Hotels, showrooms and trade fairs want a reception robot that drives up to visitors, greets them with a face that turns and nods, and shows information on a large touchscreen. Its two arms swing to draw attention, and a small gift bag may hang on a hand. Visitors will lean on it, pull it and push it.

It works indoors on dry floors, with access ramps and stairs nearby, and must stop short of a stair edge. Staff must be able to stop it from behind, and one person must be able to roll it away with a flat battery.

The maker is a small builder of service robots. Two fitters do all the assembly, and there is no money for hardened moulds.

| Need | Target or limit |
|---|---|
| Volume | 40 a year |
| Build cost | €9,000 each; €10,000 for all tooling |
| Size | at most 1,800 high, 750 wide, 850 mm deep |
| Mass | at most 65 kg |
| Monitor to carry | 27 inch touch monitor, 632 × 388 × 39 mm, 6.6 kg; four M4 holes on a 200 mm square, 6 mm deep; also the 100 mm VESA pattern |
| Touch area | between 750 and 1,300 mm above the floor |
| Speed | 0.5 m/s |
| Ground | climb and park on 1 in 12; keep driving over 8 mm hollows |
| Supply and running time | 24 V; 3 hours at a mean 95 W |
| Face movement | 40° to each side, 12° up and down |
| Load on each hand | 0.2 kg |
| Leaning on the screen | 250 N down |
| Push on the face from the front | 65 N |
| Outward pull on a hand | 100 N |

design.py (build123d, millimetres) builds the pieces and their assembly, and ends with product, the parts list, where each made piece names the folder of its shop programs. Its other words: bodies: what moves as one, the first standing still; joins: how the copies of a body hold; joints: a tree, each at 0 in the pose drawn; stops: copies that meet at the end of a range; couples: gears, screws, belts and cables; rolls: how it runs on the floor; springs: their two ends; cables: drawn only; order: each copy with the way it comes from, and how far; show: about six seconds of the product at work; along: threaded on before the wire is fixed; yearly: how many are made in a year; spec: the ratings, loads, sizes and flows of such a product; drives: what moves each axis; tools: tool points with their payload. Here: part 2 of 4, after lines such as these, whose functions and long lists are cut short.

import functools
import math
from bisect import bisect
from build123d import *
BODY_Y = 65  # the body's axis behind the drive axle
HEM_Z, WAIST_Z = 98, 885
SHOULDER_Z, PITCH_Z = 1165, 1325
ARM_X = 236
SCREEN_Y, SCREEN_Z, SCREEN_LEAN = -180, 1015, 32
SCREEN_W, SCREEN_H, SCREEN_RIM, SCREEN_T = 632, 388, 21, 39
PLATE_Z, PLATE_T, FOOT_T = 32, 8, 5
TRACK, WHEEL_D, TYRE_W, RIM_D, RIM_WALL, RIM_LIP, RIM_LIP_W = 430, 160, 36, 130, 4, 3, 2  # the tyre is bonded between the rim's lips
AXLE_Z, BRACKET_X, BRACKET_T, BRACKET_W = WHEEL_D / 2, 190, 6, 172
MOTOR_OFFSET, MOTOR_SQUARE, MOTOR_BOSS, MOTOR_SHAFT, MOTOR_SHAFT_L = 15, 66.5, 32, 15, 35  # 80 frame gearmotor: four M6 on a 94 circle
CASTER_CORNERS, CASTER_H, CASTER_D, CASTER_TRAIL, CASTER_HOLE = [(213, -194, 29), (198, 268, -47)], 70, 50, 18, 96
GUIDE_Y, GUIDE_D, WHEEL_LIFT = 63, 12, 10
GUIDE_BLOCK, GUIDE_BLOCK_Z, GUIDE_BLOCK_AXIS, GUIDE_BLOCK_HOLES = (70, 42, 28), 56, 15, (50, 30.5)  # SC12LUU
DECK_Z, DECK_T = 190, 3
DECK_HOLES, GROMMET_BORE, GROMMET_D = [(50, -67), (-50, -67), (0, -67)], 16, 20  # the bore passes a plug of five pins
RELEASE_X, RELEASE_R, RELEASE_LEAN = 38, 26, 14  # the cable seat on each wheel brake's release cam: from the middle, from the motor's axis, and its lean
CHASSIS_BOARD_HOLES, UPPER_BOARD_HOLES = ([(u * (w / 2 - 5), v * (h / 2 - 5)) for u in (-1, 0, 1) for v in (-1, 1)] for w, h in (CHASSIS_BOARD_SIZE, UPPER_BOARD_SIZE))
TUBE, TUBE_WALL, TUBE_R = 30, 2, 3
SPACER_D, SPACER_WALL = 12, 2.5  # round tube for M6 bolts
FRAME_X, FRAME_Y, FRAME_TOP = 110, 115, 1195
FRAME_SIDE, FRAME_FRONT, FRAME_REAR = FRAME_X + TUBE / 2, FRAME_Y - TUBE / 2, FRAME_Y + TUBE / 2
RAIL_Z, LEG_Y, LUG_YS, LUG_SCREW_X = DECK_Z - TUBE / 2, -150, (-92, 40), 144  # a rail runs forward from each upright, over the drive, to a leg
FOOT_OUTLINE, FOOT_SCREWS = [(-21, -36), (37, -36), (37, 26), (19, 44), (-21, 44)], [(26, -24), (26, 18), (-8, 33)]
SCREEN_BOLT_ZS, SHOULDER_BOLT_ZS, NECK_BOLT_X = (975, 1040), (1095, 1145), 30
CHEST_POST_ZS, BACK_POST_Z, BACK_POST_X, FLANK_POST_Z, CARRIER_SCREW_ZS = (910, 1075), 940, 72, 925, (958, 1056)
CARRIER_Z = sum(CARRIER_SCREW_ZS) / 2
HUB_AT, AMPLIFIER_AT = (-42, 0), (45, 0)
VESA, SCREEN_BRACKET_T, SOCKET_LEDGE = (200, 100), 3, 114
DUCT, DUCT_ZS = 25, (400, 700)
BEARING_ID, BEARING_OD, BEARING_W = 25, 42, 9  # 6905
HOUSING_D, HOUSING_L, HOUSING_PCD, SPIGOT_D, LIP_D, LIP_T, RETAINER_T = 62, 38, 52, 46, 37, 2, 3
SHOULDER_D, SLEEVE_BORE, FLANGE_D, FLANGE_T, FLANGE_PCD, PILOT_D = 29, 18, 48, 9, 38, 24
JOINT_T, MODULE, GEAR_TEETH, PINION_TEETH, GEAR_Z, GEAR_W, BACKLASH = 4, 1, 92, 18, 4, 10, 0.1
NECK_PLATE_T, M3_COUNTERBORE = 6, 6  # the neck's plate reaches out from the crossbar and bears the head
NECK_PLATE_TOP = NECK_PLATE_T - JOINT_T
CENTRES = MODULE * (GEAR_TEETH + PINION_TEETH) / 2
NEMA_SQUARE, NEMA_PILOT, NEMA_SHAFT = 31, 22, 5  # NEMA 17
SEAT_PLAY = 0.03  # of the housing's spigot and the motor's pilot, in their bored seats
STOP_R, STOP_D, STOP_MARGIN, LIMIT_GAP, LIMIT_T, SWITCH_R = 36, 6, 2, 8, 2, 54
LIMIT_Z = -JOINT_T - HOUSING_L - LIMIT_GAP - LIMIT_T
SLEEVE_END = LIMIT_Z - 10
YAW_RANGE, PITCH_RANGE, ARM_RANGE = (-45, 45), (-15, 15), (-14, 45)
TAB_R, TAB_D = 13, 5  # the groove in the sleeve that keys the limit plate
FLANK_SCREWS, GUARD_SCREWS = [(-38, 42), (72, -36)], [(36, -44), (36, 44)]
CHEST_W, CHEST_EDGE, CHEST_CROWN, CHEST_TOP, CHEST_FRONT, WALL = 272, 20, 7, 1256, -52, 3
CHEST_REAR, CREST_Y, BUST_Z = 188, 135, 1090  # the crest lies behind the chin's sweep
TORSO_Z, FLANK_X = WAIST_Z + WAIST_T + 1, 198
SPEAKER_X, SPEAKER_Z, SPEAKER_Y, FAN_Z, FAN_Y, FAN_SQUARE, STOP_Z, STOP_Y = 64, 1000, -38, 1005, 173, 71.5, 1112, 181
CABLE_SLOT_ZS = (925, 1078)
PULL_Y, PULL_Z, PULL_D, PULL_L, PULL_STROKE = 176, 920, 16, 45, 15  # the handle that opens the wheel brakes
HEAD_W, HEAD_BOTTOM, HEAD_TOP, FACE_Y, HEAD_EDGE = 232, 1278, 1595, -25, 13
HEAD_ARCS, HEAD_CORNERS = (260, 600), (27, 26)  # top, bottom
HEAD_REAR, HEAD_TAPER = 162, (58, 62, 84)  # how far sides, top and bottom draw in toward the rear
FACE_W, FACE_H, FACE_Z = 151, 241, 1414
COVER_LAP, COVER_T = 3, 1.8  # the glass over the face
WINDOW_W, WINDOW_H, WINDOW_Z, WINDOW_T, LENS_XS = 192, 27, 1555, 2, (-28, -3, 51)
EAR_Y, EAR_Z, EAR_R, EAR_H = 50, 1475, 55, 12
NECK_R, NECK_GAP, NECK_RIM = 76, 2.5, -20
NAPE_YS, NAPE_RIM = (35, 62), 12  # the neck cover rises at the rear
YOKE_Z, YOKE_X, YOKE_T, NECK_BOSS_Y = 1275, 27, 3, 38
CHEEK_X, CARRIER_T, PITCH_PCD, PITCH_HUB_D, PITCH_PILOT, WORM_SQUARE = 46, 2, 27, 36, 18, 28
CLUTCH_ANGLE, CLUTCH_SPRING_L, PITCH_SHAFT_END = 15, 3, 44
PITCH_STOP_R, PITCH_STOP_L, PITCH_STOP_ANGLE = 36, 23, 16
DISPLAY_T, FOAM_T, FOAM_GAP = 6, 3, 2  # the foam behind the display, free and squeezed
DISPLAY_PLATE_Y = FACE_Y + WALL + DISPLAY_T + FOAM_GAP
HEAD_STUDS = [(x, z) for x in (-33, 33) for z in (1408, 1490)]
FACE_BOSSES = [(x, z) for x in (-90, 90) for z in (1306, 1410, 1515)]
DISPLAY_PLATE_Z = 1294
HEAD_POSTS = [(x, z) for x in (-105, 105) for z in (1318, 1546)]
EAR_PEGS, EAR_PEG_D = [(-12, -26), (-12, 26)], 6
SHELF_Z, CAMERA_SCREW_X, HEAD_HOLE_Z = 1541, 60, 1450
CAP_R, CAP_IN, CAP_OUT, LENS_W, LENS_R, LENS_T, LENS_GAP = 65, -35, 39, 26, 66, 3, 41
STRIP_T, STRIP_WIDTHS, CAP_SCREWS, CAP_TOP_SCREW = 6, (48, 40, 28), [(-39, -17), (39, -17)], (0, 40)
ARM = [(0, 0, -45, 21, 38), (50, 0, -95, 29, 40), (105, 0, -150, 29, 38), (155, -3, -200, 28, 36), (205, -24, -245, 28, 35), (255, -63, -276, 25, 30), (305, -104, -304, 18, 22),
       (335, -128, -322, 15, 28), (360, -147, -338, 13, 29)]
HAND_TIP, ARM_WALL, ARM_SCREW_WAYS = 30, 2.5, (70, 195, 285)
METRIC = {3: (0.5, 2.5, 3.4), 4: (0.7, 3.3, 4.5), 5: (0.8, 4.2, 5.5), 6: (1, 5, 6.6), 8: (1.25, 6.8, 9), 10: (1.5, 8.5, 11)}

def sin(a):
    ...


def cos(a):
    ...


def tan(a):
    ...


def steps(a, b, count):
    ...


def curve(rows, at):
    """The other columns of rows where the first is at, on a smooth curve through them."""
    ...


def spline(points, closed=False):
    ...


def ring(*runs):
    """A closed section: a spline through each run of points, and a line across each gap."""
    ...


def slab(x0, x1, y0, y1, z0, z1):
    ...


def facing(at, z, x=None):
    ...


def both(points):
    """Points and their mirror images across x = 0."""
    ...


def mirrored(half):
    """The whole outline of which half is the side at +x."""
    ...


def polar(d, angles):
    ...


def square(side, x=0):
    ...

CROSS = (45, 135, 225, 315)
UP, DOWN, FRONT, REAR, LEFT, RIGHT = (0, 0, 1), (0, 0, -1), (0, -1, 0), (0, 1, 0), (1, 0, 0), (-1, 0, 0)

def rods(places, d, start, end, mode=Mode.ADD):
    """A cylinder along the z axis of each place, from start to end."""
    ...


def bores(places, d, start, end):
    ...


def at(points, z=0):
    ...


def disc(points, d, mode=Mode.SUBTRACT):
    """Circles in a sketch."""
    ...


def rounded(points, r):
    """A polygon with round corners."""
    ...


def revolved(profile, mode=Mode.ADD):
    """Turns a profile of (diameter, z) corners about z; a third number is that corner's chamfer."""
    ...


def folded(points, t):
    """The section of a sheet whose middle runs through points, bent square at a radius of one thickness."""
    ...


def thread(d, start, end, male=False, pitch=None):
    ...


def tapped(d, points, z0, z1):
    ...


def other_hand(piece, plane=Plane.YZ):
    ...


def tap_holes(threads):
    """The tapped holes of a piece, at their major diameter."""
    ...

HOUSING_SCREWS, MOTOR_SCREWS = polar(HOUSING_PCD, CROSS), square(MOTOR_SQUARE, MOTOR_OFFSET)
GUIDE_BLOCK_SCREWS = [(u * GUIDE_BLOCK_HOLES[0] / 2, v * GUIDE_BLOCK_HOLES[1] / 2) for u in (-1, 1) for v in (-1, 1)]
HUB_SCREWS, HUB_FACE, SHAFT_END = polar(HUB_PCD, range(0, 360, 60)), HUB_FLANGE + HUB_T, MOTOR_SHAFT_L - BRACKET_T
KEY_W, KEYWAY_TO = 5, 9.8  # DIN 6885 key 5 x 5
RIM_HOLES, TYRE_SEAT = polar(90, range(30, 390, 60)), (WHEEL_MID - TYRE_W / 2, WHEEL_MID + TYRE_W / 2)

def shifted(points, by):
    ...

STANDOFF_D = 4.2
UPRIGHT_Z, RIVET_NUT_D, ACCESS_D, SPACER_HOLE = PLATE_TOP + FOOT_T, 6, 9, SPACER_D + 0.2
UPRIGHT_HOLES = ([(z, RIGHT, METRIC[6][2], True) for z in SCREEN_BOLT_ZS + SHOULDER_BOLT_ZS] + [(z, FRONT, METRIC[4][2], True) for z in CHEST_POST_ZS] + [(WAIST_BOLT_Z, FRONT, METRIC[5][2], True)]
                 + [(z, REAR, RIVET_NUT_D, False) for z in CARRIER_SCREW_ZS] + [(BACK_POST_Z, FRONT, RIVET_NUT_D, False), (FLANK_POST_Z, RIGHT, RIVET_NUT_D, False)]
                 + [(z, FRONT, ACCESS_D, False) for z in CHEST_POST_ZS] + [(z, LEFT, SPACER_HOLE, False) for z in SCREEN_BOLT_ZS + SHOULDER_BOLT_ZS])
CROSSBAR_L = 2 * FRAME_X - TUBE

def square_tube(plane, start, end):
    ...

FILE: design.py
def make_left_upright():
    with BuildPart() as part:
        square_tube(Plane.XY, UPRIGHT_Z, FRAME_TOP)
        for z, way, d, through in UPRIGHT_HOLES:
            bores([facing((0, 0, z), way)], d, -TUBE, TUBE * through)
    return part.part


def make_right_upright():
    return other_hand(make_left_upright())


def make_crossbar():
    with BuildPart() as part:
        square_tube(Plane.YZ, -CROSSBAR_L / 2, CROSSBAR_L / 2)
        bores(at(both([(NECK_BOLT_X, 0)])), METRIC[6][2], -TUBE, TUBE)
        bores(at(both([(NECK_BOLT_X, 0)])), SPACER_HOLE, -TUBE, 0)
        bores([facing((x, 0, 0), REAR) for x in (-BACK_POST_X, BACK_POST_X)], RIVET_NUT_D, 0, TUBE)
    return part.part


RAIL_YS, LEG_TOP = (LEG_Y - TUBE / 2 - 5, FRAME_FRONT), RAIL_Z - TUBE / 2
LEG_VENT, LEG_VENT_D = facing((0, -TUBE / 2, (UPRIGHT_Z + LEG_TOP) / 2), FRONT), 4


def make_rail():
    """Takes the mast's bending forward to the front casters, and carries the deck."""
    with BuildPart() as part:
        square_tube(Plane.ZX, *RAIL_YS)
    return part.part


def make_leg():
    with BuildPart() as part:
        square_tube(Plane.XY, UPRIGHT_Z, LEG_TOP)
        bores([LEG_VENT], LEG_VENT_D, -TUBE / 2, 1)
    return part.part


def round_tube(length):
    with BuildPart() as part:
        with BuildSketch():
            Circle(SPACER_D / 2)
            Circle(SPACER_D / 2 - SPACER_WALL, mode=Mode.SUBTRACT)
        extrude(amount=length)
    return part.part


CRUSH_TUBE_L = TUBE - TUBE_WALL


def make_crush_tube():
    """Welded into the frame, so that a bolt clamps through solid metal."""
    return round_tube(CRUSH_TUBE_L)


def make_frame_foot():
    with BuildPart() as part:
        with BuildSketch():
            add(rounded(FOOT_OUTLINE, 5))
            disc(FOOT_SCREWS, METRIC[5][2])
        extrude(amount=FOOT_T)
    return part.part


LUG_THREADS = tapped(5, [(LUG_SCREW_X - FRAME_SIDE, 0)], FOOT_T, 0)


def make_frame_lug():
    with BuildPart() as part:
        add(slab(0, 30, -12, 12, 0, FOOT_T))
        fillet(part.edges().filter_by(Axis.Z).group_by(Axis.X)[-1], 6)
        tap_holes(LUG_THREADS)
    return part.part


# The carrier's z axis points to the rear, from its rear face; its y axis points up
CARRIER = facing((0, FRAME_FRONT - 1, CARRIER_Z), REAR, RIGHT)
CARRIER_SCREWS = [(x, z - CARRIER_Z) for x in (-FRAME_X, FRAME_X) for z in CARRIER_SCREW_ZS]
UNIT_SCREWS = [(0, -22), (0, 22)]


def make_board_carrier():
    with BuildPart() as part:
        with BuildSketch():
            RectangleRounded(2 * FRAME_X + 18, CARRIER_SCREW_ZS[1] - CARRIER_SCREW_ZS[0] + 16, 5)
            disc(CARRIER_SCREWS, METRIC[4][2])
            disc(UPPER_BOARD_HOLES, STANDOFF_D)
            disc(shifted(UNIT_SCREWS, HUB_AT) + shifted(UNIT_SCREWS, AMPLIFIER_AT), METRIC[3][2])
        extrude(amount=-DECK_T)
    return part.part


# The screen's z axis points out of its glass, its y axis up along it
SCREEN = facing((0, SCREEN_Y, SCREEN_Z), (0, -cos(SCREEN_LEAN), sin(SCREEN_LEAN)), LEFT)
CHEEK_ZS = (SCREEN_BOLT_ZS[0] - 18, SCREEN_BOLT_ZS[1] + 18)


def on_screen(y, z):
    return tuple((SCREEN.inverse() * Pos(0, y, z)).position)[1:]


SCREEN_PLATE_H = VESA[0] + 24


def make_screen_plate():
    """With the monitor's own pattern, four M4 on a 200 square, and the VESA 100 holes."""
    with BuildPart() as part:
        with BuildSketch():
            Rectangle(2 * FRAME_SIDE, SCREEN_PLATE_H)
            disc(square(VESA[0]) + square(VESA[1]), METRIC[4][2])
            RectangleRounded(72, 170, 12, mode=Mode.SUBTRACT)
            with Locations(*both([(88, 0)])):
                RectangleRounded(44, 150, 12, mode=Mode.SUBTRACT)
        extrude(amount=-SCREEN_BRACKET_T)
    return part.part


def make_screen_cheek():
    """Passes through the chest to an upright; its x and y are the screen's y and z."""
    half, back, (low, high) = SCREEN_PLATE_H / 2 + 3, -SCREEN_T, CHEEK_ZS
    with BuildPart() as part:
        with BuildSketch():
            add(rounded([(-half, back), (-half, back - 26), on_screen(-85, low), on_screen(FRAME_REAR, low), on_screen(FRAME_REAR, high), on_screen(-40, high), (half, back - 26), (half, back)], 3))
            add(rounded([on_screen(y, z) for y, z in ((-78, low + 26), (70, low + 26), (70, high - 26), (-62, high - 26))], 12), mode=Mode.SUBTRACT)
            disc([on_screen(FRAME_Y, z) for z in SCREEN_BOLT_ZS], METRIC[6][2])
        extrude(amount=SCREEN_BRACKET_T)
    return part.part


# ================================================================ Joint units
# A unit's z axis is its joint's, from the seat of the motor's screw heads; its x axis points at the motor
NECK = facing((0, BODY_Y, FRAME_TOP + JOINT_T), UP, FRONT)
SHOULDERS = [facing((s * (FRAME_SIDE + JOINT_T), BODY_Y, SHOULDER_Z), (s, 0, 0), DOWN) for s in (1, -1)]
JOINTS = [NECK, *SHOULDERS]
STEPPER_SCREWS, FLANGE_SCREWS = square(NEMA_SQUARE, CENTRES), polar(FLANGE_PCD, CROSS)
NECK_BOLTS = [(BODY_Y - FRAME_Y, y) for y in (-NECK_BOLT_X, NECK_BOLT_X)]
SHOULDER_BOLTS = [(SHOULDER_Z - z, FRAME_Y - BODY_Y) for z in SHOULDER_BOLT_ZS]
NECK_PLATE_THREADS = tapped(4, HOUSING_SCREWS, -JOINT_T, NECK_PLATE_TOP) + tapped(3, GUARD_SCREWS, NECK_PLATE_TOP, -JOINT_T)
SHOULDER_PLATE_THREADS = tapped(4, HOUSING_SCREWS, -JOINT_T, 0) + tapped(4, FLANK_SCREWS, 0, -JOINT_T)


JOINT_SEATS = [((0, 0), SPIGOT_D + SEAT_PLAY), ((CENTRES, 0), NEMA_PILOT + SEAT_PLAY)]


def joint_plate(outline, bolts, threads, swing, thickness=JOINT_T):
    """Its two seats, bored in one set-up, fix the gears' centres. The gear's pin runs in the arc slot, whose ends are the hard stops."""
    with BuildPart() as part:
        with BuildSketch(Plane.XY.offset(-JOINT_T)):
            add(rounded(outline, 8))
            for centre, d in JOINT_SEATS:
                disc([centre], d)
            disc(STEPPER_SCREWS, METRIC[3][2])
            disc(bolts, METRIC[6][2])
            SlotArc(Edge.make_circle(STOP_R, start_angle=180 + swing[0] - STOP_MARGIN, end_angle=180 + swing[1] + STOP_MARGIN), STOP_D + 1, mode=Mode.SUBTRACT)
        extrude(amount=thickness)
        tap_holes(threads)
        if thickness > JOINT_T:
            bores(at(STEPPER_SCREWS), M3_COUNTERBORE, 0, thickness - JOINT_T)
    return part.part


def make_neck_plate():
    return joint_plate([(-64, -42), (40, -53), (79, -26), (79, 26), (40, 53), (-64, 42)], NECK_BOLTS, NECK_PLATE_THREADS, YAW_RANGE, NECK_PLATE_T)


def make_shoulder_plate():
    return joint_plate([(-47, -28), (-24, -48), (82, -44), (82, 63), (0, 63), (-47, 49)], SHOULDER_BOLTS, SHOULDER_PLATE_THREADS, ARM_RANGE)


NECK_SLEEVE_L, ARM_SLEEVE_L = YOKE_Z - FRAME_TOP - JOINT_T, ARM_X - STRIP_T / 2 - FRAME_SIDE - JOINT_T
TAB_END = LIMIT_Z + LIMIT_T + 1
GEAR_TOP, GEAR_SCREWS, SLEEVE_WAIST = GEAR_Z + GEAR_W, polar(FLANGE_PCD + 1, (0, 90, 180, 270)), 28


def sleeve_threads(length):
    return [thread(BEARING_ID, (0, 0, SLEEVE_END), (0, 0, LIMIT_Z + 3), True, 1.5)] + tapped(3, GEAR_SCREWS, GEAR_TOP, GEAR_TOP + FLANGE_T) + tapped(4, FLANGE_SCREWS, length, length - FLANGE_T)


def sleeve(length):
    """A lock nut's thread, the journal, a flange for the gear and one for the link. The bore passes the leads' far plugs, 13 across their corners at most."""
    seat, pilot = -JOINT_T - LIP_T, SHOULDER_D - 0.05
    with BuildPart() as part:
        revolved([(SLEEVE_BORE, SLEEVE_END, 1), (BEARING_ID, SLEEVE_END, 1), (BEARING_ID, seat), (pilot, seat), (pilot, GEAR_TOP), (FLANGE_D, GEAR_TOP, 0.5), (FLANGE_D, GEAR_TOP + FLANGE_T),
                  (SLEEVE_WAIST, GEAR_TOP + FLANGE_T), (SLEEVE_WAIST, length - FLANGE_T), (FLANGE_D, length - FLANGE_T), (FLANGE_D, length, 0.5), (PILOT_D, length), (PILOT_D, length + 2.5, 0.5), (SLEEVE_BORE, length + 2.5, 1)])
        tap_holes(sleeve_threads(length))
        bores([Pos(TAB_R, 0)], TAB_D, SLEEVE_END, TAB_END)
    return part.part


def make_neck_sleeve():
    return sleeve(NECK_SLEEVE_L)


def make_shoulder_sleeve():
    return sleeve(ARM_SLEEVE_L)


def teeth(count):
    """A spur gear's outline: involute flanks of 20 degrees, a tooth on +x."""
    pitch = MODULE * count / 2
    base, tip, root = pitch * cos(20), pitch + MODULE, pitch - 1.25 * MODULE
    involute = lambda r: math.degrees(math.tan(a := math.acos(min(base / r, 1))) - a)
    half = lambda r: math.degrees((math.pi * MODULE - BACKLASH) / 4 / pitch) + involute(pitch) - involute(r)
    point = lambda r, a: Vector(r * cos(a), r * sin(a))
    radii, edges = (root, pitch - 0.2 * MODULE, tip), []
    for a in steps(0, 360, count)[:-1]:
        up, down = [point(r, a - half(r)) for r in radii], [point(r, a + half(r)) for r in radii[::-1]]
        edges += [Edge.make_three_point_arc(*up), Edge.make_line(up[-1], down[0]), Edge.make_three_point_arc(*down), Edge.make_line(down[-1], point(root, a + 360 / count - half(root)))]
    return Face(Wire(edges))


GEAR_COUNTERBORE, STOP_SEAT = 3.5, STOP_D - 0.02


def make_gear():
    with BuildPart() as part:
        extrude(Pos(0, 0, GEAR_Z) * teeth(GEAR_TEETH), GEAR_W, UP)
        revolved([(0, GEAR_Z), (SHOULDER_D + 1, GEAR_Z), (SHOULDER_D, GEAR_Z + 0.5), (SHOULDER_D, GEAR_TOP - 0.5), (SHOULDER_D + 1, GEAR_TOP), (0, GEAR_TOP)], Mode.SUBTRACT)
        bores(at(GEAR_SCREWS), METRIC[3][2], GEAR_Z, GEAR_TOP)
        bores(at(GEAR_SCREWS), 6, GEAR_Z, GEAR_Z + GEAR_COUNTERBORE)
        bores([Pos(-STOP_R, 0)], STOP_SEAT, GEAR_Z, GEAR_TOP)
    return part.part


PINION_HUB_D, PINION_TOP = 14, GEAR_TOP + 8
PINION_THREADS = [thread(3, (PINION_HUB_D / 2, 0, PINION_TOP - 4), (1.5, 0, PINION_TOP - 4))]


def make_pinion():
    with BuildPart() as part:
        extrude(Pos(0, 0, GEAR_Z - 0.5) * teeth(PINION_TEETH), GEAR_W + 1, UP)
        revolved([(0, GEAR_TOP), (PINION_HUB_D, GEAR_TOP), (PINION_HUB_D, PINION_TOP, 0.5), (0, PINION_TOP)])
        bores([Location()], NEMA_SHAFT + 0.02, 0, PINION_TOP)
        tap_holes(PINION_THREADS)
    return part.part


def make_limit_plate():
    """Its flag stands in the slotted switch at the joint's zero."""
    with BuildPart() as part:
        with BuildSketch():
            Circle(19)
            with Locations((-SWITCH_R / 2 + 3.5, 0)):
                RectangleRounded(SWITCH_R - 7, 10, 1.5)
            Circle(BEARING_ID / 2 + 0.15, mode=Mode.SUBTRACT)
            disc([(TAB_R, 0)], TAB_D - 0.3, Mode.ADD)
        extrude(amount=LIMIT_T)
    return part.part


GUARD_LUG_TOP = NECK_PLATE_TOP + 4


def make_gear_guard():
    foot = Plane.XY.offset(NECK_PLATE_TOP)
    with BuildPart() as part:
        for grow, top, mode in ((2, PINION_TOP + 4, Mode.ADD), (0, PINION_TOP + 2, Mode.SUBTRACT)):
            with BuildSketch(foot):
                Circle(MODULE * GEAR_TEETH / 2 + 3 + grow)
                with Locations((CENTRES - 5, 0)):
                    RectangleRounded(50 + 2 * grow, 40 + 2 * grow, 3 + grow)
            extrude(amount=top - NECK_PLATE_TOP, mode=mode)
        with BuildSketch(foot):
            for x, y in GUARD_SCREWS:
                with Locations((x * 0.95, y * 0.95)):
                    SlotCenterToCenter(6, 9, rotation=math.degrees(math.atan2(y, x)))
            Circle(MODULE * GEAR_TEETH / 2 + 4, mode=Mode.SUBTRACT)
        extrude(amount=GUARD_LUG_TOP - NECK_PLATE_TOP)
        bores(at(GUARD_SCREWS), METRIC[3][2], NECK_PLATE_TOP, GUARD_LUG_TOP)
        bores([Location()], FLANGE_D + 4, 0, 40)
    return part.part


# ================================================================ Torso
def oval(angle, n):
    """A point of a unit superellipse."""
    k = (abs(cos(angle)) ** n + abs(sin(angle)) ** n) ** (1 / n)
    return cos(angle) / k, sin(angle) / k


def torso_side(inset, drop, bottom):
    """The torso from the side, as (y, z) from the front of the waist over the crest to its rear."""
    front, rear, rise = CREST_Y - CHEST_FRONT - inset, CHEST_REAR - CREST_Y - inset, CHEST_TOP - BUST_Z - drop
    taper = [(z, ((BUST_Z - z) / (BUST_Z - WAIST_Z)) ** 2) for z in steps(bottom, BUST_Z, 9)[:-1]]
    over = [(CREST_Y - front * c, BUST_Z + rise * s) for c, s in (oval(a, 3.5) for a in steps(0, 90, 13))]
    behind = [(CREST_Y + rear * c, BUST_Z + rise * s) for c, s in (oval(a, 3) for a in steps(90, 0, 9)[1:])]
    return [(CREST_Y - front + 6 * k, z) for z, k in taper] + over + behind + [(CREST_Y + rear - 12 * k, z) for z, k in taper[::-1]]


@functools.cache
def chest_body(wall):
    """The middle of the torso, crowned across and rounded to flat sides."""
    flat, r = CHEST_W / 2 - CHEST_EDGE, CHEST_EDGE - wall
    rows = [(x, 0) for x in (28, 54, 76, 93, 106)] + [(flat + r * sin(a), r * (1 - cos(a))) for a in (0, 22, 44, 64, 80, 90)]
    rows = [(-x, e) for x, e in rows[::-1]] + [(0, 0)] + rows
    return Solid.make_loft([ring([(x, y, z) for y, z in torso_side(wall + e + CHEST_CROWN * (2 * x / CHEST_W) ** 2, wall + e, TORSO_Z - 10 - 2 * wall)]) for x, e in rows])


PITCH, FLANK_FOOT = Pos(0, BODY_Y, PITCH_Z), CHEST_W / 2 + 0.4


@functools.cache
def flank_body(wall):
    """A dome that rises from the chest's flat side toward the shoulder and draws in toward the waist."""
    base = torso_side(CHEST_EDGE + CHEST_CROWN + wall, CHEST_EDGE - 1 + wall, TORSO_Z - 10 - 2 * wall)
    sections = []
    for a in steps(-2 * bool(wall), 90, 9):
        s, lean = 0.2 + 0.8 * cos(a), lambda z: 1 - 0.3 * (SHOULDER_Z + 10 - z) / (SHOULDER_Z - WAIST_Z)
        outline = [(BODY_Y + (y - BODY_Y) * s, z - max(z - BUST_Z, 0) * (1 - s) * 0.64) for y, z in base]
        sections.append(ring([(FLANK_FOOT + (FLANK_X - FLANK_FOOT - wall) * sin(a) * lean(z), y, z) for y, z in outline]))
    return Solid.make_loft(sections)


@functools.cache
def torso_shell():
    with BuildPart() as part:
        add(chest_body(0))
        add(chest_body(WALL), mode=Mode.SUBTRACT)
        window = Face(ring([(0, y, z) for y, z in torso_side(CHEST_EDGE + CHEST_CROWN + 5, CHEST_EDGE + 5, TORSO_Z - 30)]))
        extrude(window, CHEST_W, both=True, mode=Mode.SUBTRACT)
        add(PITCH * Solid.make_sphere(NECK_R + NECK_GAP), mode=Mode.SUBTRACT)
    return part.part


def inside_torso(places, d, start, end):
    """Posts that end in the torso's wall."""
    add([s for p in places for s in ((p * Pos(0, 0, start) * Solid.make_cylinder(d / 2, end - start)) & chest_body(WALL / 2)).solids()])


CHEST_POSTS = [facing((x, FRAME_FRONT, z), REAR) for x in (FRAME_X, -FRAME_X) for z in CHEST_POST_ZS]
BACK_POSTS = [facing((x, FRAME_REAR + 1, z), REAR) for x, z in both([(FRAME_X, BACK_POST_Z), (BACK_POST_X, FRAME_TOP - TUBE / 2)])]
SPEAKERS = [facing((x, SPEAKER_Y, SPEAKER_Z), REAR, LEFT) for x in (SPEAKER_X, -SPEAKER_X)]
SPEAKER_SCREWS = [(0, -37), (0, 37)]
FAN, STOP_BUTTON = facing((0, FAN_Y, FAN_Z), FRONT, LEFT), facing((0, STOP_Y, STOP_Z), REAR, LEFT)
PULL = facing((0, PULL_Y, PULL_Z), REAR, LEFT)
POST_FLOOR = 4


def grille(place, d, pitch):
    """Slots across a round opening."""
    count = int(d / pitch / 2 - 0.3)
    with BuildSketch(Plane(place)) as slots:
        for k in range(-count, count + 1):
            with Locations((0, k * pitch)):
                SlotOverall(2 * math.sqrt(d * d / 4 - (k * pitch) ** 2), pitch / 2)
    extrude(slots.sketch, -25, mode=Mode.SUBTRACT)


def make_chest():
    with BuildPart() as part:
        add(torso_shell())
        add(slab(-200, 200, -100, BODY_Y - 0.2, TORSO_Z, 1300), mode=Mode.INTERSECT)
        inside_torso(CHEST_POSTS, 14, -170, 0)
        bores(CHEST_POSTS, 5, -12, 0)
        inside_torso([p * Pos(*s) for p in SPEAKERS for s in SPEAKER_SCREWS], 10, -20, 0)
        bores([p * Pos(*s) for p in SPEAKERS for s in SPEAKER_SCREWS], 4, -7, 0)
        for place in SPEAKERS:
            grille(place, 58, 7)
        with BuildSketch(Plane.XZ.offset(10)):  # for the screen's bracket and leads
            with Locations(*both([(FRAME_SIDE + SCREEN_BRACKET_T / 2, sum(CHEEK_ZS) / 2)])):
                SlotOverall(CHEEK_ZS[1] - CHEEK_ZS[0] + 14, SCREEN_BRACKET_T + 2, rotation=90)
            with Locations(*[(0, z) for z in CABLE_SLOT_ZS]):
                SlotOverall(64, 22)
        extrude(amount=60, mode=Mode.SUBTRACT)
    return part.part


def make_back():
    fan_screws = [FAN * Pos(*p) for p in square(FAN_SQUARE)]
    with BuildPart() as part:
        add(torso_shell())
        add(slab(-200, 200, BODY_Y + 0.2, 250, TORSO_Z, 1300), mode=Mode.INTERSECT)
        inside_torso(BACK_POSTS, 14, 0, 70)
        bores(BACK_POSTS, 9, POST_FLOOR, 80)
        bores(BACK_POSTS, METRIC[4][2], 0, POST_FLOOR)
        inside_torso(fan_screws, 10, -20, 0)
        bores(fan_screws, 5, -7, 0)
        grille(FAN, 74, 8)
        inside_torso([STOP_BUTTON], 56, -4, 20)
        bores([STOP_BUTTON], 50, 0, 20)
        bores([STOP_BUTTON], 22.3, -9, 0)
        inside_torso([PULL], PULL_D + 18, -4, 20)
        bores([PULL], PULL_D + 9, 0, 20)
        bores([PULL], PULL_D + 0.3, -9, 0)
    return part.part


FLANK_POSTS = [SHOULDERS[0] * Pos(*p) for p in FLANK_SCREWS] + [facing((FRAME_SIDE + 1, FRAME_Y, FLANK_POST_Z), LEFT)]


@functools.cache
def make_left_flank():
    with BuildPart() as part:
        add(flank_body(0))
        add(flank_body(WALL), mode=Mode.SUBTRACT)
        add(slab(0, 300, -100, 250, TORSO_Z, 1300), mode=Mode.INTERSECT)
        skin_inside = flank_body(WALL / 2)
        for place in FLANK_POSTS:
            add((place * Pos(0, 0, 12) * Solid.make_cylinder(6.5, 80) & skin_inside).solids())
        rods(FLANK_POSTS, 13, 0, 13)
        bores(FLANK_POSTS, 8.5, POST_FLOOR, 90)
        bores(FLANK_POSTS, METRIC[4][2], 0, POST_FLOOR)
        bores(SHOULDERS[:1], FLANGE_D + 6, 30, 90)
    return part.part


def make_right_flank():
    return other_hand(make_left_flank())


# ================================================================ Neck and head
PITCH_SIDES = [facing((0, BODY_Y, PITCH_Z), way, FRONT) for way in (LEFT, RIGHT)]
PITCH_SCREWS, WORM_SCREWS, NECK_BOSSES = polar(PITCH_PCD, (-90, 0, 90)), square(WORM_SQUARE), [(0, -NECK_BOSS_Y), (0, NECK_BOSS_Y)]
YOKE_SIDE = YOKE_X + YOKE_T


def make_yoke():
    """Built about the pitch axis. The worm gearbox drops into the slot of the left cheek."""
    t, floor = YOKE_T, YOKE_Z - PITCH_Z
    with BuildPart() as part:
        extrude(Plane.XZ * folded([(YOKE_X + t / 2, 22), (YOKE_X + t / 2, floor + t / 2), (-YOKE_X, floor + t / 2)], t), 23, both=True)
        fillet(part.edges().filter_by(Axis.X).group_by(Axis.Z)[-1], 5)
        with BuildSketch(Plane.XY.offset(floor)):
            SlotCenterToCenter(2 * NECK_BOSS_Y, 16, rotation=90)
        extrude(amount=t)
        bores([Location()], PILOT_D + 0.2, floor, floor + t)
        bores(at(FLANGE_SCREWS + NECK_BOSSES), METRIC[4][2], floor, floor + t)
        with BuildSketch(Plane.YZ):
            with Locations((0, 20)):
                SlotCenterToCenter(40, 12, rotation=90)
            disc(WORM_SCREWS, METRIC[4][2], Mode.ADD)
        extrude(amount=40, mode=Mode.SUBTRACT)
    return part.part


def make_yoke_cheek():
    """Carries the pivot pin and the stop."""
    floor = YOKE_Z - PITCH_Z
    with BuildPart() as part:
        with BuildSketch():
            add(rounded(mirrored([(23, floor), (23, PITCH_STOP_R - 2), (11, PITCH_STOP_R + 10)]), 2))
            disc([(0, 0)], 6.1)
            disc([(0, PITCH_STOP_R)], METRIC[6][2])
        extrude(amount=YOKE_T)
    return part.part


def make_neck_cover():
    """A bowl about the pitch axis, over which the head slides; at the nape it stays inside the head at the fullest nod."""
    floor, bosses = YOKE_Z - PITCH_Z, at(NECK_BOSSES)
    with BuildPart() as part:
        Sphere(NECK_R)
        Sphere(NECK_R - 2.5, mode=Mode.SUBTRACT)
        with BuildSketch(Plane.YZ):
            add(rounded([(-100, NECK_RIM), (NAPE_YS[0], NECK_RIM), (NAPE_YS[1], NAPE_RIM), (100, NAPE_RIM), (100, 100), (-100, 100)], 8))
        extrude(amount=100, both=True, mode=Mode.SUBTRACT)
        add([s for p in bosses for s in (p * Pos(0, 0, -NECK_R) * Solid.make_cylinder(5.5, NECK_R + floor) & Solid.make_sphere(NECK_R - 1)).solids()])
        bores(bosses, 5, floor - 8, floor)
        bores([Location()], FLANGE_D + 6, -NECK_R, 0)
    return part.part


PITCH_HUB_THREADS = tapped(3, PITCH_SCREWS, CHEEK_X, CHEEK_X - 6)
SET_SCREW_X, CONE_X, CLUTCH_END = CHEEK_X - 9.5, CHEEK_X - 6.5, CHEEK_X + CARRIER_T + 1
CONE_START, CONE_END, CONE_TIP = YOKE_SIDE + 3, CHEEK_X + CARRIER_T, CLUTCH_END + 14
CONE_THREADS = [thread(8, (0, 0, CONE_TIP), (0, 0, CLUTCH_END + 2), True)] + [thread(4, (x * PITCH_PILOT / 2, y * PITCH_PILOT / 2, SET_SCREW_X), (3 * x, 3 * y, SET_SCREW_X)) for x, y in ((1, 0), (0, -1))]


def cone_d(z):
    return PITCH_PILOT - 2 * (z - CONE_X) * tan(CLUTCH_ANGLE)


def make_clutch_cone():
    """Sits on the worm gearbox's shaft. Disc springs press the hub onto it with 600 N, so that a push on the head slips at 4 N m and spares the worm."""
    floor = PITCH_SHAFT_END + 1
    with BuildPart() as part:
        revolved([(8.02, CONE_START, 0.3), (PITCH_PILOT, CONE_START, 0.5), (PITCH_PILOT, CONE_X), (cone_d(CONE_END), CONE_END), (8, CONE_END), (8, CONE_TIP, 0.8), (0, CONE_TIP), (0, floor + 2.6), (8.02, floor + 0.2)])
        tap_holes(CONE_THREADS)
    return part.part

def make_clutch_hub():
    start = CHEEK_X - 6
    with BuildPart() as part:
        revolved([(cone_d(start), start), (PITCH_HUB_D, start, 0.5), (PITCH_HUB_D, CHEEK_X, 0.5), (PITCH_PILOT, CHEEK_X), (PITCH_PILOT, CLUTCH_END, 0.5), (cone_d(CLUTCH_END), CLUTCH_END)])
        tap_holes(PITCH_HUB_THREADS)
    return part.part


def make_stop_sleeve():
    """Stands on the yoke's cheek, in the carrier's arc slot."""
    return round_tube(PITCH_STOP_L)


PIVOT_BEARING_X = CHEEK_X - 6


def make_pitch_bearing_hub():
    """With an H7 seat for a 688 bearing."""
    end = CHEEK_X + CARRIER_T
    with BuildPart() as part:
        revolved([(16, PIVOT_BEARING_X, 0.3), (PITCH_HUB_D, PIVOT_BEARING_X, 0.5), (PITCH_HUB_D, CHEEK_X, 0.5), (PITCH_PILOT, CHEEK_X), (PITCH_PILOT, end, 0.5), (13, end, 0.3), (13, PIVOT_BEARING_X + 5), (16, PIVOT_BEARING_X + 5)])
        tap_holes(PITCH_HUB_THREADS)
    return part.part


PIN_END, PIN_TIP, TOMMY_HOLE = YOKE_X - 8.5, PIVOT_BEARING_X + 5.5, facing((7, 0, YOKE_SIDE + 4), LEFT)  # a bar in the hole holds the pin against its nut
PIN_THREADS = [thread(6, (0, 0, PIN_END), (0, 0, YOKE_X + 1), True)]


def make_pivot_pin():
    with BuildPart() as part:
        revolved([(0, PIN_END), (6, PIN_END, 0.7), (6, YOKE_SIDE), (14, YOKE_SIDE, 0.3), (14, PIVOT_BEARING_X - 2, 0.3), (10, PIVOT_BEARING_X - 2), (10, PIVOT_BEARING_X), (8, PIVOT_BEARING_X), (8, PIN_TIP, 0.5), (0, PIN_TIP)])
        bores([TOMMY_HOLE], 3, -3, 1)
    return part.part


WEB_Y = DISPLAY_PLATE_Y + CARRIER_T
DRIVER_SPOT = facing((-CHEEK_X - CARRIER_T, 20, 1440), RIGHT, REAR)


def make_head_carrier():
    """A channel whose cheeks slide onto the two hubs from the front."""
    t, r, low, high = CARRIER_T, PITCH_HUB_D / 2 + 2, 1385, 1505
    with BuildPart() as part:
        extrude(Plane.XY.offset(1280) * folded(mirrored([(CHEEK_X + t / 2, 120), (CHEEK_X + t / 2, WEB_Y + t / 2)]), t), 260, UP)
        with BuildSketch(Plane.YZ):
            add(rounded([(-30, low), (WEB_Y + 18, low), (BODY_Y - r, PITCH_Z + 15), (BODY_Y - r, PITCH_Z - r), (BODY_Y + 14, PITCH_Z - r), (BODY_Y + 25, PITCH_Z + 25), (BODY_Y + 25, PITCH_Z + 60), (42, high - 30), (WEB_Y + 18, high), (-30, high)], 5))
            with Locations((BODY_Y + 20, PITCH_Z)):
                SlotCenterToCenter(40, PITCH_PILOT + 0.2, mode=Mode.SUBTRACT)
            with Locations((BODY_Y, PITCH_Z)):
                SlotArc(Edge.make_circle(PITCH_STOP_R, start_angle=90 - PITCH_STOP_ANGLE, end_angle=90 + PITCH_STOP_ANGLE), SPACER_D + 1, mode=Mode.SUBTRACT)
            disc([(BODY_Y - u, PITCH_Z + v) for u, v in PITCH_SCREWS], METRIC[3][2])
        extrude(amount=60, both=True, mode=Mode.INTERSECT)
        bores([facing((x, WEB_Y, z), REAR) for x, z in HEAD_STUDS], METRIC[4][2], 0, t)
        bores([facing((0, WEB_Y, HEAD_HOLE_Z), REAR)], 44, 0, t)
        bores([DRIVER_SPOT * Pos(*p) for p in UNIT_SCREWS], METRIC[3][2], -t, 0)
        bores([DRIVER_SPOT * Pos(*p) for p in UNIT_SCREWS], 10, -2 * (CHEEK_X + t), -CHEEK_X)
    return part.part


CAMERA_Y = 5


def make_display_plate():
    """Backs the display from end to end, and presses it into the head's front; the depth camera stands on its shelf."""
    t, y = CARRIER_T, DISPLAY_PLATE_Y
    with BuildPart() as part:
        extrude(Plane.YZ * folded([(y + t / 2, DISPLAY_PLATE_Z), (y + t / 2, SHELF_Z - t / 2), (CAMERA_Y + 12, SHELF_Z - t / 2)], t), 97, both=True)
        fillet(part.edges().filter_by(Axis.Y).group_by(Axis.Z)[0], 4)
        bores([facing((x, y, z), REAR) for x, z in FACE_BOSSES], METRIC[3][2], 0, t)
        bores([facing((x, y, z), REAR) for x, z in HEAD_STUDS], 4, 0, t)
        bores([facing((0, y, HEAD_HOLE_Z), REAR)], 44, 0, t)
        bores([facing((0, y, PITCH_Z), REAR)], 34, 0, t)  # clears the neck cover
        bores(at(both([(CAMERA_SCREW_X, CAMERA_Y)])), METRIC[3][2], SHELF_Z - t, SHELF_Z)
    return part.part


def make_display_pad():
    with BuildPart() as part:
        with BuildSketch():
            RectangleRounded(DISPLAY_W, FACE_H - 2, 4)
            RectangleRounded(DISPLAY_W - 28, FACE_H - 30, 4, mode=Mode.SUBTRACT)
        extrude(amount=FOAM_T)
    return part.part


def head_outline(y, wall=0, side=0, top=0, bottom=0):
    """The head from the front: straight sides, an arched top and chin, round corners."""
    half, round_off = HEAD_W / 2 - wall - side, min(side, 20) * 0.8
    arcs, corners = [], []
    for way, z, big, r in ((1, HEAD_TOP - wall - top, HEAD_ARCS[0] - wall, HEAD_CORNERS[0] - wall + round_off), (-1, HEAD_BOTTOM + wall + bottom, HEAD_ARCS[1] - wall, HEAD_CORNERS[1] - wall + round_off)):
        a = math.degrees(math.asin((half - r) / (big - r)))
        centre = z - way * (big - (big - r) * cos(a))
        corner = [(half - r + r * sin(b), centre + way * r * cos(b)) for b in (a, (a + 90) / 2, 90)]
        arcs += [[corner[0], (0, z), (-corner[0][0], corner[0][1])], corner, [(-u, v) for u, v in corner]]
        corners.append(corner[-1][1])
    return Wire([Edge.make_three_point_arc(*[(u, y, v) for u, v in arc]) for arc in arcs] + [Edge.make_line((x, y, corners[0]), (x, y, corners[1])) for x in (half, -half)])


def head_front_body(wall):
    body = Solid.extrude(Face(head_outline(FACE_Y + wall, wall)), (0, BODY_Y - 0.2 - FACE_Y, 0))
    return body.fillet(HEAD_EDGE - wall, body.edges().group_by(Axis.Y)[0])


@functools.cache
def head_rear_body(wall):
    sections = []
    for a in steps(0, 90, 9):
        draw = [1 - (1 - oval(a, 2.6)[1] ** n) ** (1 / n) for n in (3.6, 2.8, 2.2)]
        y = BODY_Y + 0.2 - bool(wall) + (HEAD_REAR - wall - BODY_Y + bool(wall)) * oval(a, 2.6)[1]
        sections.append(head_outline(y, wall, *[(size - wall) * k for size, k in zip(HEAD_TAPER, draw)]))
    return Solid.make_loft(sections)


HEAD_POST_SPOTS = [facing((x, BODY_Y, z), REAR) for x, z in HEAD_POSTS]
FACE_SPOTS = [facing((x, DISPLAY_PLATE_Y, z), REAR) for x, z in FACE_BOSSES]
EARS = [facing((s * HEAD_W / 2, EAR_Y, EAR_Z), (s, 0, 0), REAR) for s in (1, -1)]
DISPLAY_W, DISPLAY_H = FACE_W + 10, FACE_H + 5
COVER = (FACE_W + 2 * COVER_LAP, FACE_H + 2 * COVER_LAP, COVER_T)


def make_head_front():
    with BuildPart() as part:
        add(head_front_body(0))
        add(head_front_body(WALL), mode=Mode.SUBTRACT)
        with BuildSketch(Plane.XZ.offset(-FACE_Y - 1)):
            with Locations((0, WINDOW_Z)):
                SlotOverall(WINDOW_W + 3, WINDOW_H + 3)
        extrude(amount=-WALL - 0.5)
        rods(FACE_SPOTS, 9, FACE_Y + 1 - DISPLAY_PLATE_Y, 0)
        bores(FACE_SPOTS, 4, -7, 0)
        rods(HEAD_POST_SPOTS, 12, FACE_Y + 6 - BODY_Y, 0)
        add([slab(*sorted((x, math.copysign(HEAD_W / 2 - 1.5, x))), FACE_Y + HEAD_EDGE, BODY_Y - 1, z - 1.5, z + 1.5) for x, z in HEAD_POSTS])
        bores(HEAD_POST_SPOTS, 5, -9, 0)
        for play, start, end, mode in ((2.3, 1, WALL + 5, Mode.ADD), (0.3, WALL, DISPLAY_PLATE_Y - FACE_Y, Mode.SUBTRACT)):  # the display's seat
            add(slab(-DISPLAY_W / 2 - play, DISPLAY_W / 2 + play, FACE_Y + start, FACE_Y + end, FACE_Z - DISPLAY_H / 2 - play, FACE_Z + DISPLAY_H / 2 + play), mode=mode)
        with BuildSketch(Plane.XZ.offset(-FACE_Y)):
            with Locations((0, FACE_Z)):
                RectangleRounded(FACE_W, FACE_H, 1)
            with Locations((0, WINDOW_Z)):
                SlotOverall(WINDOW_W - 8, WINDOW_H - 8)
        extrude(amount=-6, mode=Mode.SUBTRACT)
        with BuildSketch(Plane.XZ.offset(-FACE_Y)):
            with Locations((0, WINDOW_Z)):
                SlotOverall(WINDOW_W + 0.6, WINDOW_H + 0.6)
        extrude(amount=-WINDOW_T - 0.1, mode=Mode.SUBTRACT)
        with BuildSketch(Plane.XZ.offset(-FACE_Y)):  # the rebate for the glass
            with Locations((0, FACE_Z)):
                RectangleRounded(COVER[0] + 0.6, COVER[1] + 0.6, 1)
        extrude(amount=-COVER_T - 0.1, mode=Mode.SUBTRACT)
        bores([ear * Pos(*p) for ear in EARS for p in EAR_PEGS], EAR_PEG_D + 0.3, -WALL - 1, 1)
        add(PITCH * Solid.make_sphere(NECK_R + NECK_GAP), mode=Mode.SUBTRACT)
    return part.part


def make_head_rear():
    with BuildPart() as part:
        add(head_rear_body(0))
        add(head_rear_body(WALL), mode=Mode.SUBTRACT)
        add([s for p in HEAD_POST_SPOTS for s in (p * Solid.make_cylinder(6.5, 100) & head_rear_body(WALL / 2)).solids()])
        add(slab(-200, 200, 0, BODY_Y, 1200, 1700), mode=Mode.SUBTRACT)
        bores(HEAD_POST_SPOTS, 8.5, POST_FLOOR, 100)
        bores(HEAD_POST_SPOTS, METRIC[4][2], -1, POST_FLOOR)
        add(PITCH * Solid.make_sphere(NECK_R + NECK_GAP), mode=Mode.SUBTRACT)
    return part.part


def dome(r, height, wall, edge):
    """The section of a shallow cap that stands on z = 0: a spherical crown and a round edge."""
    big = ((r - edge) ** 2 + height**2 - edge**2) / (2 * (height - edge))
    meet = math.degrees(math.asin((r - edge) / (big - edge)))
    crown = [((big - wall) * sin(a), 0, height - big + (big - wall) * cos(a)) for a in steps(0, meet, 2)]
    rim = [(r - edge + (edge - wall) * sin(a), 0, (edge - wall) * cos(a)) for a in steps(meet, 90, 2)]
    return Face(Wire([Edge.make_three_point_arc(*crown), Edge.make_three_point_arc(*rim), Edge.make_line(rim[-1], (0, 0, 0)), Edge.make_line((0, 0, 0), crown[0])]))


def make_ear_cap():
    with BuildPart() as part:
        revolve(dome(EAR_R, EAR_H, 0, 7), Axis.Z)
        revolve(dome(EAR_R, EAR_H, 2.5, 7), Axis.Z, mode=Mode.SUBTRACT)
        rods(at(EAR_PEGS), EAR_PEG_D, -WALL, EAR_H - 3)
    return part.part


def make_sensor_window():
    with BuildPart() as part:
        with BuildSketch():
            SlotOverall(WINDOW_W, WINDOW_H)
            disc([(x, 0) for x in LENS_XS], 7)
        extrude(amount=WINDOW_T)
    return part.part


# ================================================================ Arms: the caps' z axis is the shoulder's, from the arm's middle; their y axis points up
ARMS = [Pos(s * ARM_X, BODY_Y, SHOULDER_Z) for s in (1, -1)]
CAPS = [facing((s * ARM_X, BODY_Y, SHOULDER_Z), (s, 0, 0), (0, s, 0)) for s in (1, -1)]
ARM_SCREWS = [tuple(curve(ARM, way)[:2]) for way in ARM_SCREW_WAYS]


def arm_section(way, wall, shrink=1, ahead=0):
    """An ellipse square to the arm's line."""
    y, z, width, depth = curve(ARM, way)
    (y0, z0), (y1, z1) = curve(ARM, way - 1)[:2], curve(ARM, way + 1)[:2]
    along = Vector(0, y1 - y0, z1 - z0).normalized()
    plane = Plane(Vector(0, y, z) + along * ahead, along.cross(Vector(LEFT)), along)
    return Wire([spline([tuple(plane.from_local_coords(((depth - wall) * shrink * cos(a), (width - wall) * shrink * sin(a)))) for a in steps(90, 450, 16)[:-1]], closed=True)])


@functools.cache
def arm_body(wall):
    """Upper arm, forearm and a mitten hand in one loft."""
    end = ARM[-1][0]
    sections = [arm_section(way, wall, ahead=-1 if wall and not way else 0) for way in steps(0, end, 24)]
    return Solid.make_loft(sections + [arm_section(end, wall, cos(a), (HAND_TIP - wall) * sin(a)) for a in (22, 42, 58, 72, 82)])


@functools.cache
def arm_half(outer):
    """Of the left arm. The inner half's screws pass the strip into the outer half's inserts."""
    way, gap = (LEFT if outer else RIGHT), 0.15
    bosses = [facing((0, y, z), way) for y, z in ARM_SCREWS]
    with BuildPart() as part:
        add(arm_body(0))
        add(arm_body(ARM_WALL), mode=Mode.SUBTRACT)
        split(bisect_by=Plane((0, 0, 0), z_dir=way).offset(gap))
        add([s for p in bosses for s in (p * Pos(0, 0, STRIP_T / 2) * Solid.make_cylinder(6, 40) & arm_body(ARM_WALL / 2)).solids()])
        if outer:
            bores(bosses, 4, 0, STRIP_T / 2 + 8)
        else:
            bores(bosses, 6.5, STRIP_T / 2 + POST_FLOOR, 45)
            bores(bosses, METRIC[3][2], 0, 9)
    return part.part


def make_left_arm_outer():
    return arm_half(True)


def make_left_arm_inner():
    return arm_half(False)


def make_right_arm_outer():
    return other_hand(arm_half(True))


def make_right_arm_inner():
    return other_hand(arm_half(False))


def make_arm_strip():
    """Lies in the arm's middle plane, and bears a pull of 100 N on the hand; x is the robot's y."""
    line = [(0, 0), *ARM_SCREWS]
    with BuildPart() as part:
        with BuildSketch():
            Circle(FLANGE_D / 2 + 3)
            for (a, b), width in zip(zip(line, line[1:]), STRIP_WIDTHS):
                SlotCenterPoint((Vector(a) + Vector(b)) / 2, b, width)
            for p in CAP_SCREWS + [CAP_TOP_SCREW]:
                SlotCenterPoint(Vector(p) / 2, p, 13)
            disc([(0, 0)], PILOT_D + 0.2)
            disc(FLANGE_SCREWS, METRIC[4][2])
            disc(CAP_SCREWS + [CAP_TOP_SCREW] + ARM_SCREWS, METRIC[3][2])
        extrude(amount=STRIP_T / 2, both=True)
    return part.part


LAMP_R, LIP_R = 52, LENS_R - LENS_T - 0.2
LENS_EDGE = LENS_W / 2 + 0.1


def arm_notch():
    """Room for the upper arm, in a cap's coordinates."""
    ways = steps(0, 50, 5)
    sections = [arm_section(way, -0.6, ahead=-1 if not way else 0) for way in ways]
    return CAPS[0].inverse() * ARMS[0] * Solid.make_loft(sections)


def wedge(angle):
    """The sector round the arm, in which drum and lips are left out."""
    return Solid.extrude(Face(Wire.make_polygon([(0, 0, -LENS_EDGE), (100 * sin(angle), -100 * cos(angle), -LENS_EDGE), (-100 * sin(angle), -100 * cos(angle), -LENS_EDGE)])), (0, 0, 2 * LENS_EDGE))


def make_inner_cap():
    """Carries the lens on its lip and the lamp strip on its drum."""
    bosses = at(CAP_SCREWS + [CAP_TOP_SCREW])
    with BuildPart() as part:
        rods([Location()], 2 * CAP_R, CAP_IN, -LENS_EDGE)
        fillet(part.edges().group_by(Axis.Z)[0], 13)
        room = Pos(0, 0, CAP_IN + WALL) * Solid.make_cylinder(LIP_R - 2, 40)
        rods([Location()], 2 * LIP_R, -LENS_EDGE, -LENS_EDGE + 4)
        add(room.fillet(8, room.edges().group_by(Axis.Z)[0]), mode=Mode.SUBTRACT)
        revolved([(2 * LAMP_R - 4, CAP_IN + 2), (2 * LAMP_R, CAP_IN + 2), (2 * LAMP_R, 7), (2 * LAMP_R - 4, 7)])
        add(wedge(LENS_GAP + 8), mode=Mode.SUBTRACT)
        add(arm_notch(), mode=Mode.SUBTRACT)
        rods(bosses, 9, CAP_IN + 1, -STRIP_T / 2)
        bores(bosses, 4, -STRIP_T / 2 - 8, 0)
        bores([Location()], FLANGE_D + 3, CAP_IN, 0)
    return part.part


def make_outer_cap():
    bosses, rise = at(CAP_SCREWS), CAP_OUT - LENS_EDGE
    shape = lambda wall: Pos(0, 0, LENS_EDGE) * Solid.revolve(dome(LENS_R - 1, rise, wall, 5), 360, Axis.Z)
    with BuildPart() as part:
        add(shape(0))
        rods([Location()], 2 * LIP_R, LENS_EDGE - 4, LENS_EDGE)
        add(shape(WALL + 1), mode=Mode.SUBTRACT)
        bores([Location()], 2 * LIP_R - 5, 0, LENS_EDGE + 0.5)
        add(wedge(LENS_GAP + 8), mode=Mode.SUBTRACT)
        add(arm_notch(), mode=Mode.SUBTRACT)
        rods(bosses, 10.5, STRIP_T / 2, LENS_EDGE + 1)
        add([s for p in bosses for s in (p * Solid.make_cylinder(5.25, CAP_OUT) & shape(1.5)).solids()])
        bores(bosses, 6.5, STRIP_T / 2 + POST_FLOOR, CAP_OUT)
        bores(bosses, METRIC[3][2], 0, 9)
    return part.part


def open_ring(r0, r1, width, gap):
    with BuildPart() as part:
        with BuildSketch(Plane.XZ.rotated((0, 0, gap - 90))):
            with Locations(((r0 + r1) / 2, 0)):
                Rectangle(r1 - r0, width)
        revolve(axis=Axis.Z, revolution_arc=360 - 2 * gap)
    return part.part


def make_light_lens():
    return open_ring(LENS_R - LENS_T, LENS_R, LENS_W, LENS_GAP)


# ================================================================ Standard parts
def hexagon(across, z0, z1, mode=Mode.ADD):
    add(Solid.extrude(Face(Wire.make_polygon([(x, y, z0) for x, y in polar(across / cos(30), range(0, 360, 60))])), (0, 0, z1 - z0)), mode=mode)


@functools.cache
def standard(name):
    """A standard part from its designation."""
    kind, size = name.split()
    d, length = ([float(v) for v in size.lstrip("M").split("x")] + [0])[:2]
    with BuildPart() as part:
        if kind in ("ISO4762", "ISO7380", "ISO7045"):
            head, high = {"ISO4762": (1.5 * d + 1, d), "ISO7380": (1.9 * d, 0.55 * d), "ISO7045": (5.6, 2.4)}[kind]
            crown = [(head, high, 0.1 * d)] if kind == "ISO4762" else [(head, 0.2 * high), (0.85 * head, 0.65 * high), (0.5 * head, high)]
            revolved([(0, -length), (d, -length, 0.1 * d), (d, 0), (head, 0), *crown, (0, high)])
            hexagon((0.8 if kind == "ISO4762" else 0.6) * d, 0.4 * high, high, Mode.SUBTRACT)
        elif kind in ("ISO10511", "ISO4032"):
            across, flats, high = {4: (7, 3.2, 5), 5: (8, 4.7, 6.2), 6: (10, 5.2, 7), 8: (13, 6.8, 9.2), 10: (16, 8.4, 11.4)}[d]
            hexagon(across, 0, flats)
            rods([Location()], 0.94 * across, 0, high if kind == "ISO10511" else flats)
            bores([Location()], d, 0, high)
        elif kind == "ISO4026":
            revolved([(0, -length), (d, -length, 0.12 * d), (d, 0), (0, 0)])
            hexagon(d / 2, -1.5, 0, Mode.SUBTRACT)
        elif kind == "STUD":
            revolved([(0, 0), (d, 0), (d, length, 0.4), (0, length)])
        else:
            outside, z = {"INSERT": (d + 1, -length), "STANDOFF": (STANDOFF_D, 0)}[kind]
            revolved([(d, z), (outside, z), (outside, z + length), (d, z + length)])
    return part.part


def turned(*profile):
    with BuildPart() as part:
        revolved(list(profile))
    return part.part


def plain_ring(bore, d, z0, z1):
    return turned((bore, z0), (d, z0), (d, z1), (bore, z1))


def make_bearing_inner():
    return turned((BEARING_ID, 0, 0.3), (30.2, 0), (30.2, BEARING_W), (BEARING_ID, BEARING_W, 0.3))


def make_bearing_outer():
    return turned((30.3, 0.6), (36.5, 0.6), (36.5, 0), (BEARING_OD, 0, 0.3), (BEARING_OD, BEARING_W, 0.3), (36.5, BEARING_W), (36.5, BEARING_W - 0.6), (30.3, BEARING_W - 0.6))


def make_lock_nut():
    with BuildPart() as part:
        revolved([(BEARING_ID, 0), (32, 0), (38, 2), (38, 7, 0.5), (BEARING_ID, 7)])
        with PolarLocations(19, 4):
            Box(4, 5, 20, mode=Mode.SUBTRACT)
    return part.part


def make_rivet_nut():
    return turned((4, -10), (RIVET_NUT_D, -10), (RIVET_NUT_D, 0), (9, 0), (9, 1), (4, 1))


def make_grommet():
    return turned((GROMMET_BORE, -1.5, 0.5), (GROMMET_D + 3, -1.5), (GROMMET_D + 3, 0), (GROMMET_D, 0), (GROMMET_D, DECK_T), (GROMMET_D + 3, DECK_T), (GROMMET_D + 3, DECK_T + 1.5), (GROMMET_BORE, DECK_T + 1.5, 0.5))


def make_cable_duct():
    length = DUCT_ZS[1] - DUCT_ZS[0]
    with BuildPart() as part:
        with BuildSketch():
            Rectangle(DUCT, DUCT)
            Rectangle(DUCT - 3, DUCT - 3, mode=Mode.SUBTRACT)
        extrude(amount=length)
        add([slab(-DUCT, DUCT, -8, 6, z - 3, z + 3) for z in steps(0, length, 12)[1:-1]], mode=Mode.SUBTRACT)
    return part.part


def panel_nut(d):
    with BuildPart() as part:
        hexagon(d + 4, 0, 3)
        bores([Location()], d, 0, 3)
    return part.part


# ================================================================ Bought units
GEARMOTOR_THREADS, GEARMOTOR_SHAFT_THREADS = tapped(6, MOTOR_SCREWS, -BRACKET_T, -BRACKET_T - 15), tapped(5, [(0, 0)], SHAFT_END, SHAFT_END - 13)


MOTOR_GLAND, BRAKE_GLAND = facing((MOTOR_OFFSET + 44, 0, -100), LEFT), facing((MOTOR_OFFSET + 38, 0, -120), LEFT)
RELEASE_SEATS = [Pos(MOTOR_OFFSET, 0, RELEASE_X - BRACKET_X) * Rot(0, 0, s * RELEASE_LEAN) * facing((0, s * RELEASE_R, 0), LEFT) for s in (-1, 1)]
RELEASE_SEAT_L = 26


def make_gearmotor():
    """Gearbox, motor, brake, encoder, and the brake's release cam with a cable seat for either hand."""
    motor = [Pos(MOTOR_OFFSET, 0, -BRACKET_T)]
    with BuildPart() as part:
        with BuildSketch(Plane(motor[0])):
            RectangleRounded(80, 80, 5)
        extrude(amount=-52)
        for d, start, end in ((76, -105, -52), (64, -133, -105), (44, -151, -133)):
            rods(motor, d, start, end)
        rods([Location()], MOTOR_BOSS, -BRACKET_T, -BRACKET_T + 3)
        rods([MOTOR_GLAND, BRAKE_GLAND], 12, -12, 0)
        rods([Pos(MOTOR_OFFSET, 0, RELEASE_X - BRACKET_X)], 2 * RELEASE_R + 2, -5, 5)
        rods(RELEASE_SEATS, 8, -4, RELEASE_SEAT_L)
        bores([Location()], MOTOR_SHAFT + 0.1, -30, 0)
        bores([Location()], 20.1, -30, -25.9)
        tap_holes(GEARMOTOR_THREADS)
    return part.part


def make_gearmotor_shaft():
    with BuildPart() as part:
        revolved([(0, -29.9), (20, -29.9), (20, -26), (MOTOR_SHAFT, -26), (MOTOR_SHAFT, SHAFT_END, 0.5), (0, SHAFT_END)])
        add(slab(5, KEYWAY_TO - 0.3, -KEY_W / 2 + 0.01, KEY_W / 2 - 0.01, SHAFT_END - 27, SHAFT_END - 2))
        tap_holes(GEARMOTOR_SHAFT_THREADS)
    return part.part


PULL_ROD, PULL_COLLAR, PULL_REST = 6, 3, 9 - PULL_L


def make_release_guide():
    """Screwed into the back. The rod's collar stops at either end of the room inside."""
    bore, room, end = PULL_ROD + 0.1, PULL_ROD + 4.1, PULL_REST + PULL_COLLAR + PULL_STROKE
    return turned((0, -PULL_L), (PULL_D - 1, -PULL_L, 0.5), (PULL_D - 1, -12), (PULL_D, -12), (PULL_D, 0), (PULL_D + 6, 0), (PULL_D + 6, 3, 1), (bore, 3), (bore, end), (room, end), (room, PULL_REST), (0, PULL_REST))


def make_release_handle():
    """Pulled, it opens both wheel brakes without any power, and tows the robot; let go, the brakes' springs shut them again."""
    with BuildPart() as part:
        rods([facing((0, 0, 36), LEFT)], 14, -35, 35)
        fillet(part.edges().filter_by(GeomType.CIRCLE), 4)
        rods([Location()], PULL_ROD, PULL_REST, 36)
        rods([Location()], PULL_ROD + 4, PULL_REST, PULL_REST + PULL_COLLAR)
    return part.part


def make_tyre():
    with BuildPart() as part:
        rods([Location()], WHEEL_D, TYRE_SEAT[0] + 0.1, TYRE_SEAT[1] - 0.1)
        fillet(part.edges().filter_by(GeomType.CIRCLE), 6)
        bores([Location()], RIM_D + 0.1, 0, 100)
    return part.part


GUIDE_BLOCK_THREADS = tapped(5, GUIDE_BLOCK_SCREWS, 0, -12)


def make_guide_block():
    """Hangs under z = 0, with its bore along x."""
    with BuildPart() as part:
        Box(*GUIDE_BLOCK, align=(Align.CENTER, Align.CENTER, Align.MAX))
        chamfer(part.edges().filter_by(Axis.X).group_by(Axis.Z)[0], 5)
        bores([facing((0, 0, -GUIDE_BLOCK_AXIS), LEFT)], GUIDE_D + 0.04, -GUIDE_BLOCK[0], GUIDE_BLOCK[0])
        tap_holes(GUIDE_BLOCK_THREADS)
    return part.part


def make_caster_top():
    return turned((0, CASTER_H - 14), (12, CASTER_H - 14), (12, CASTER_H - 6), (40, CASTER_H - 6), (40, CASTER_H, 2), (10, CASTER_H), (10, CASTER_H + 20, 1), (0, CASTER_H + 20))


CASTER_AXLE = facing((0, CASTER_TRAIL, CASTER_D / 2), LEFT)
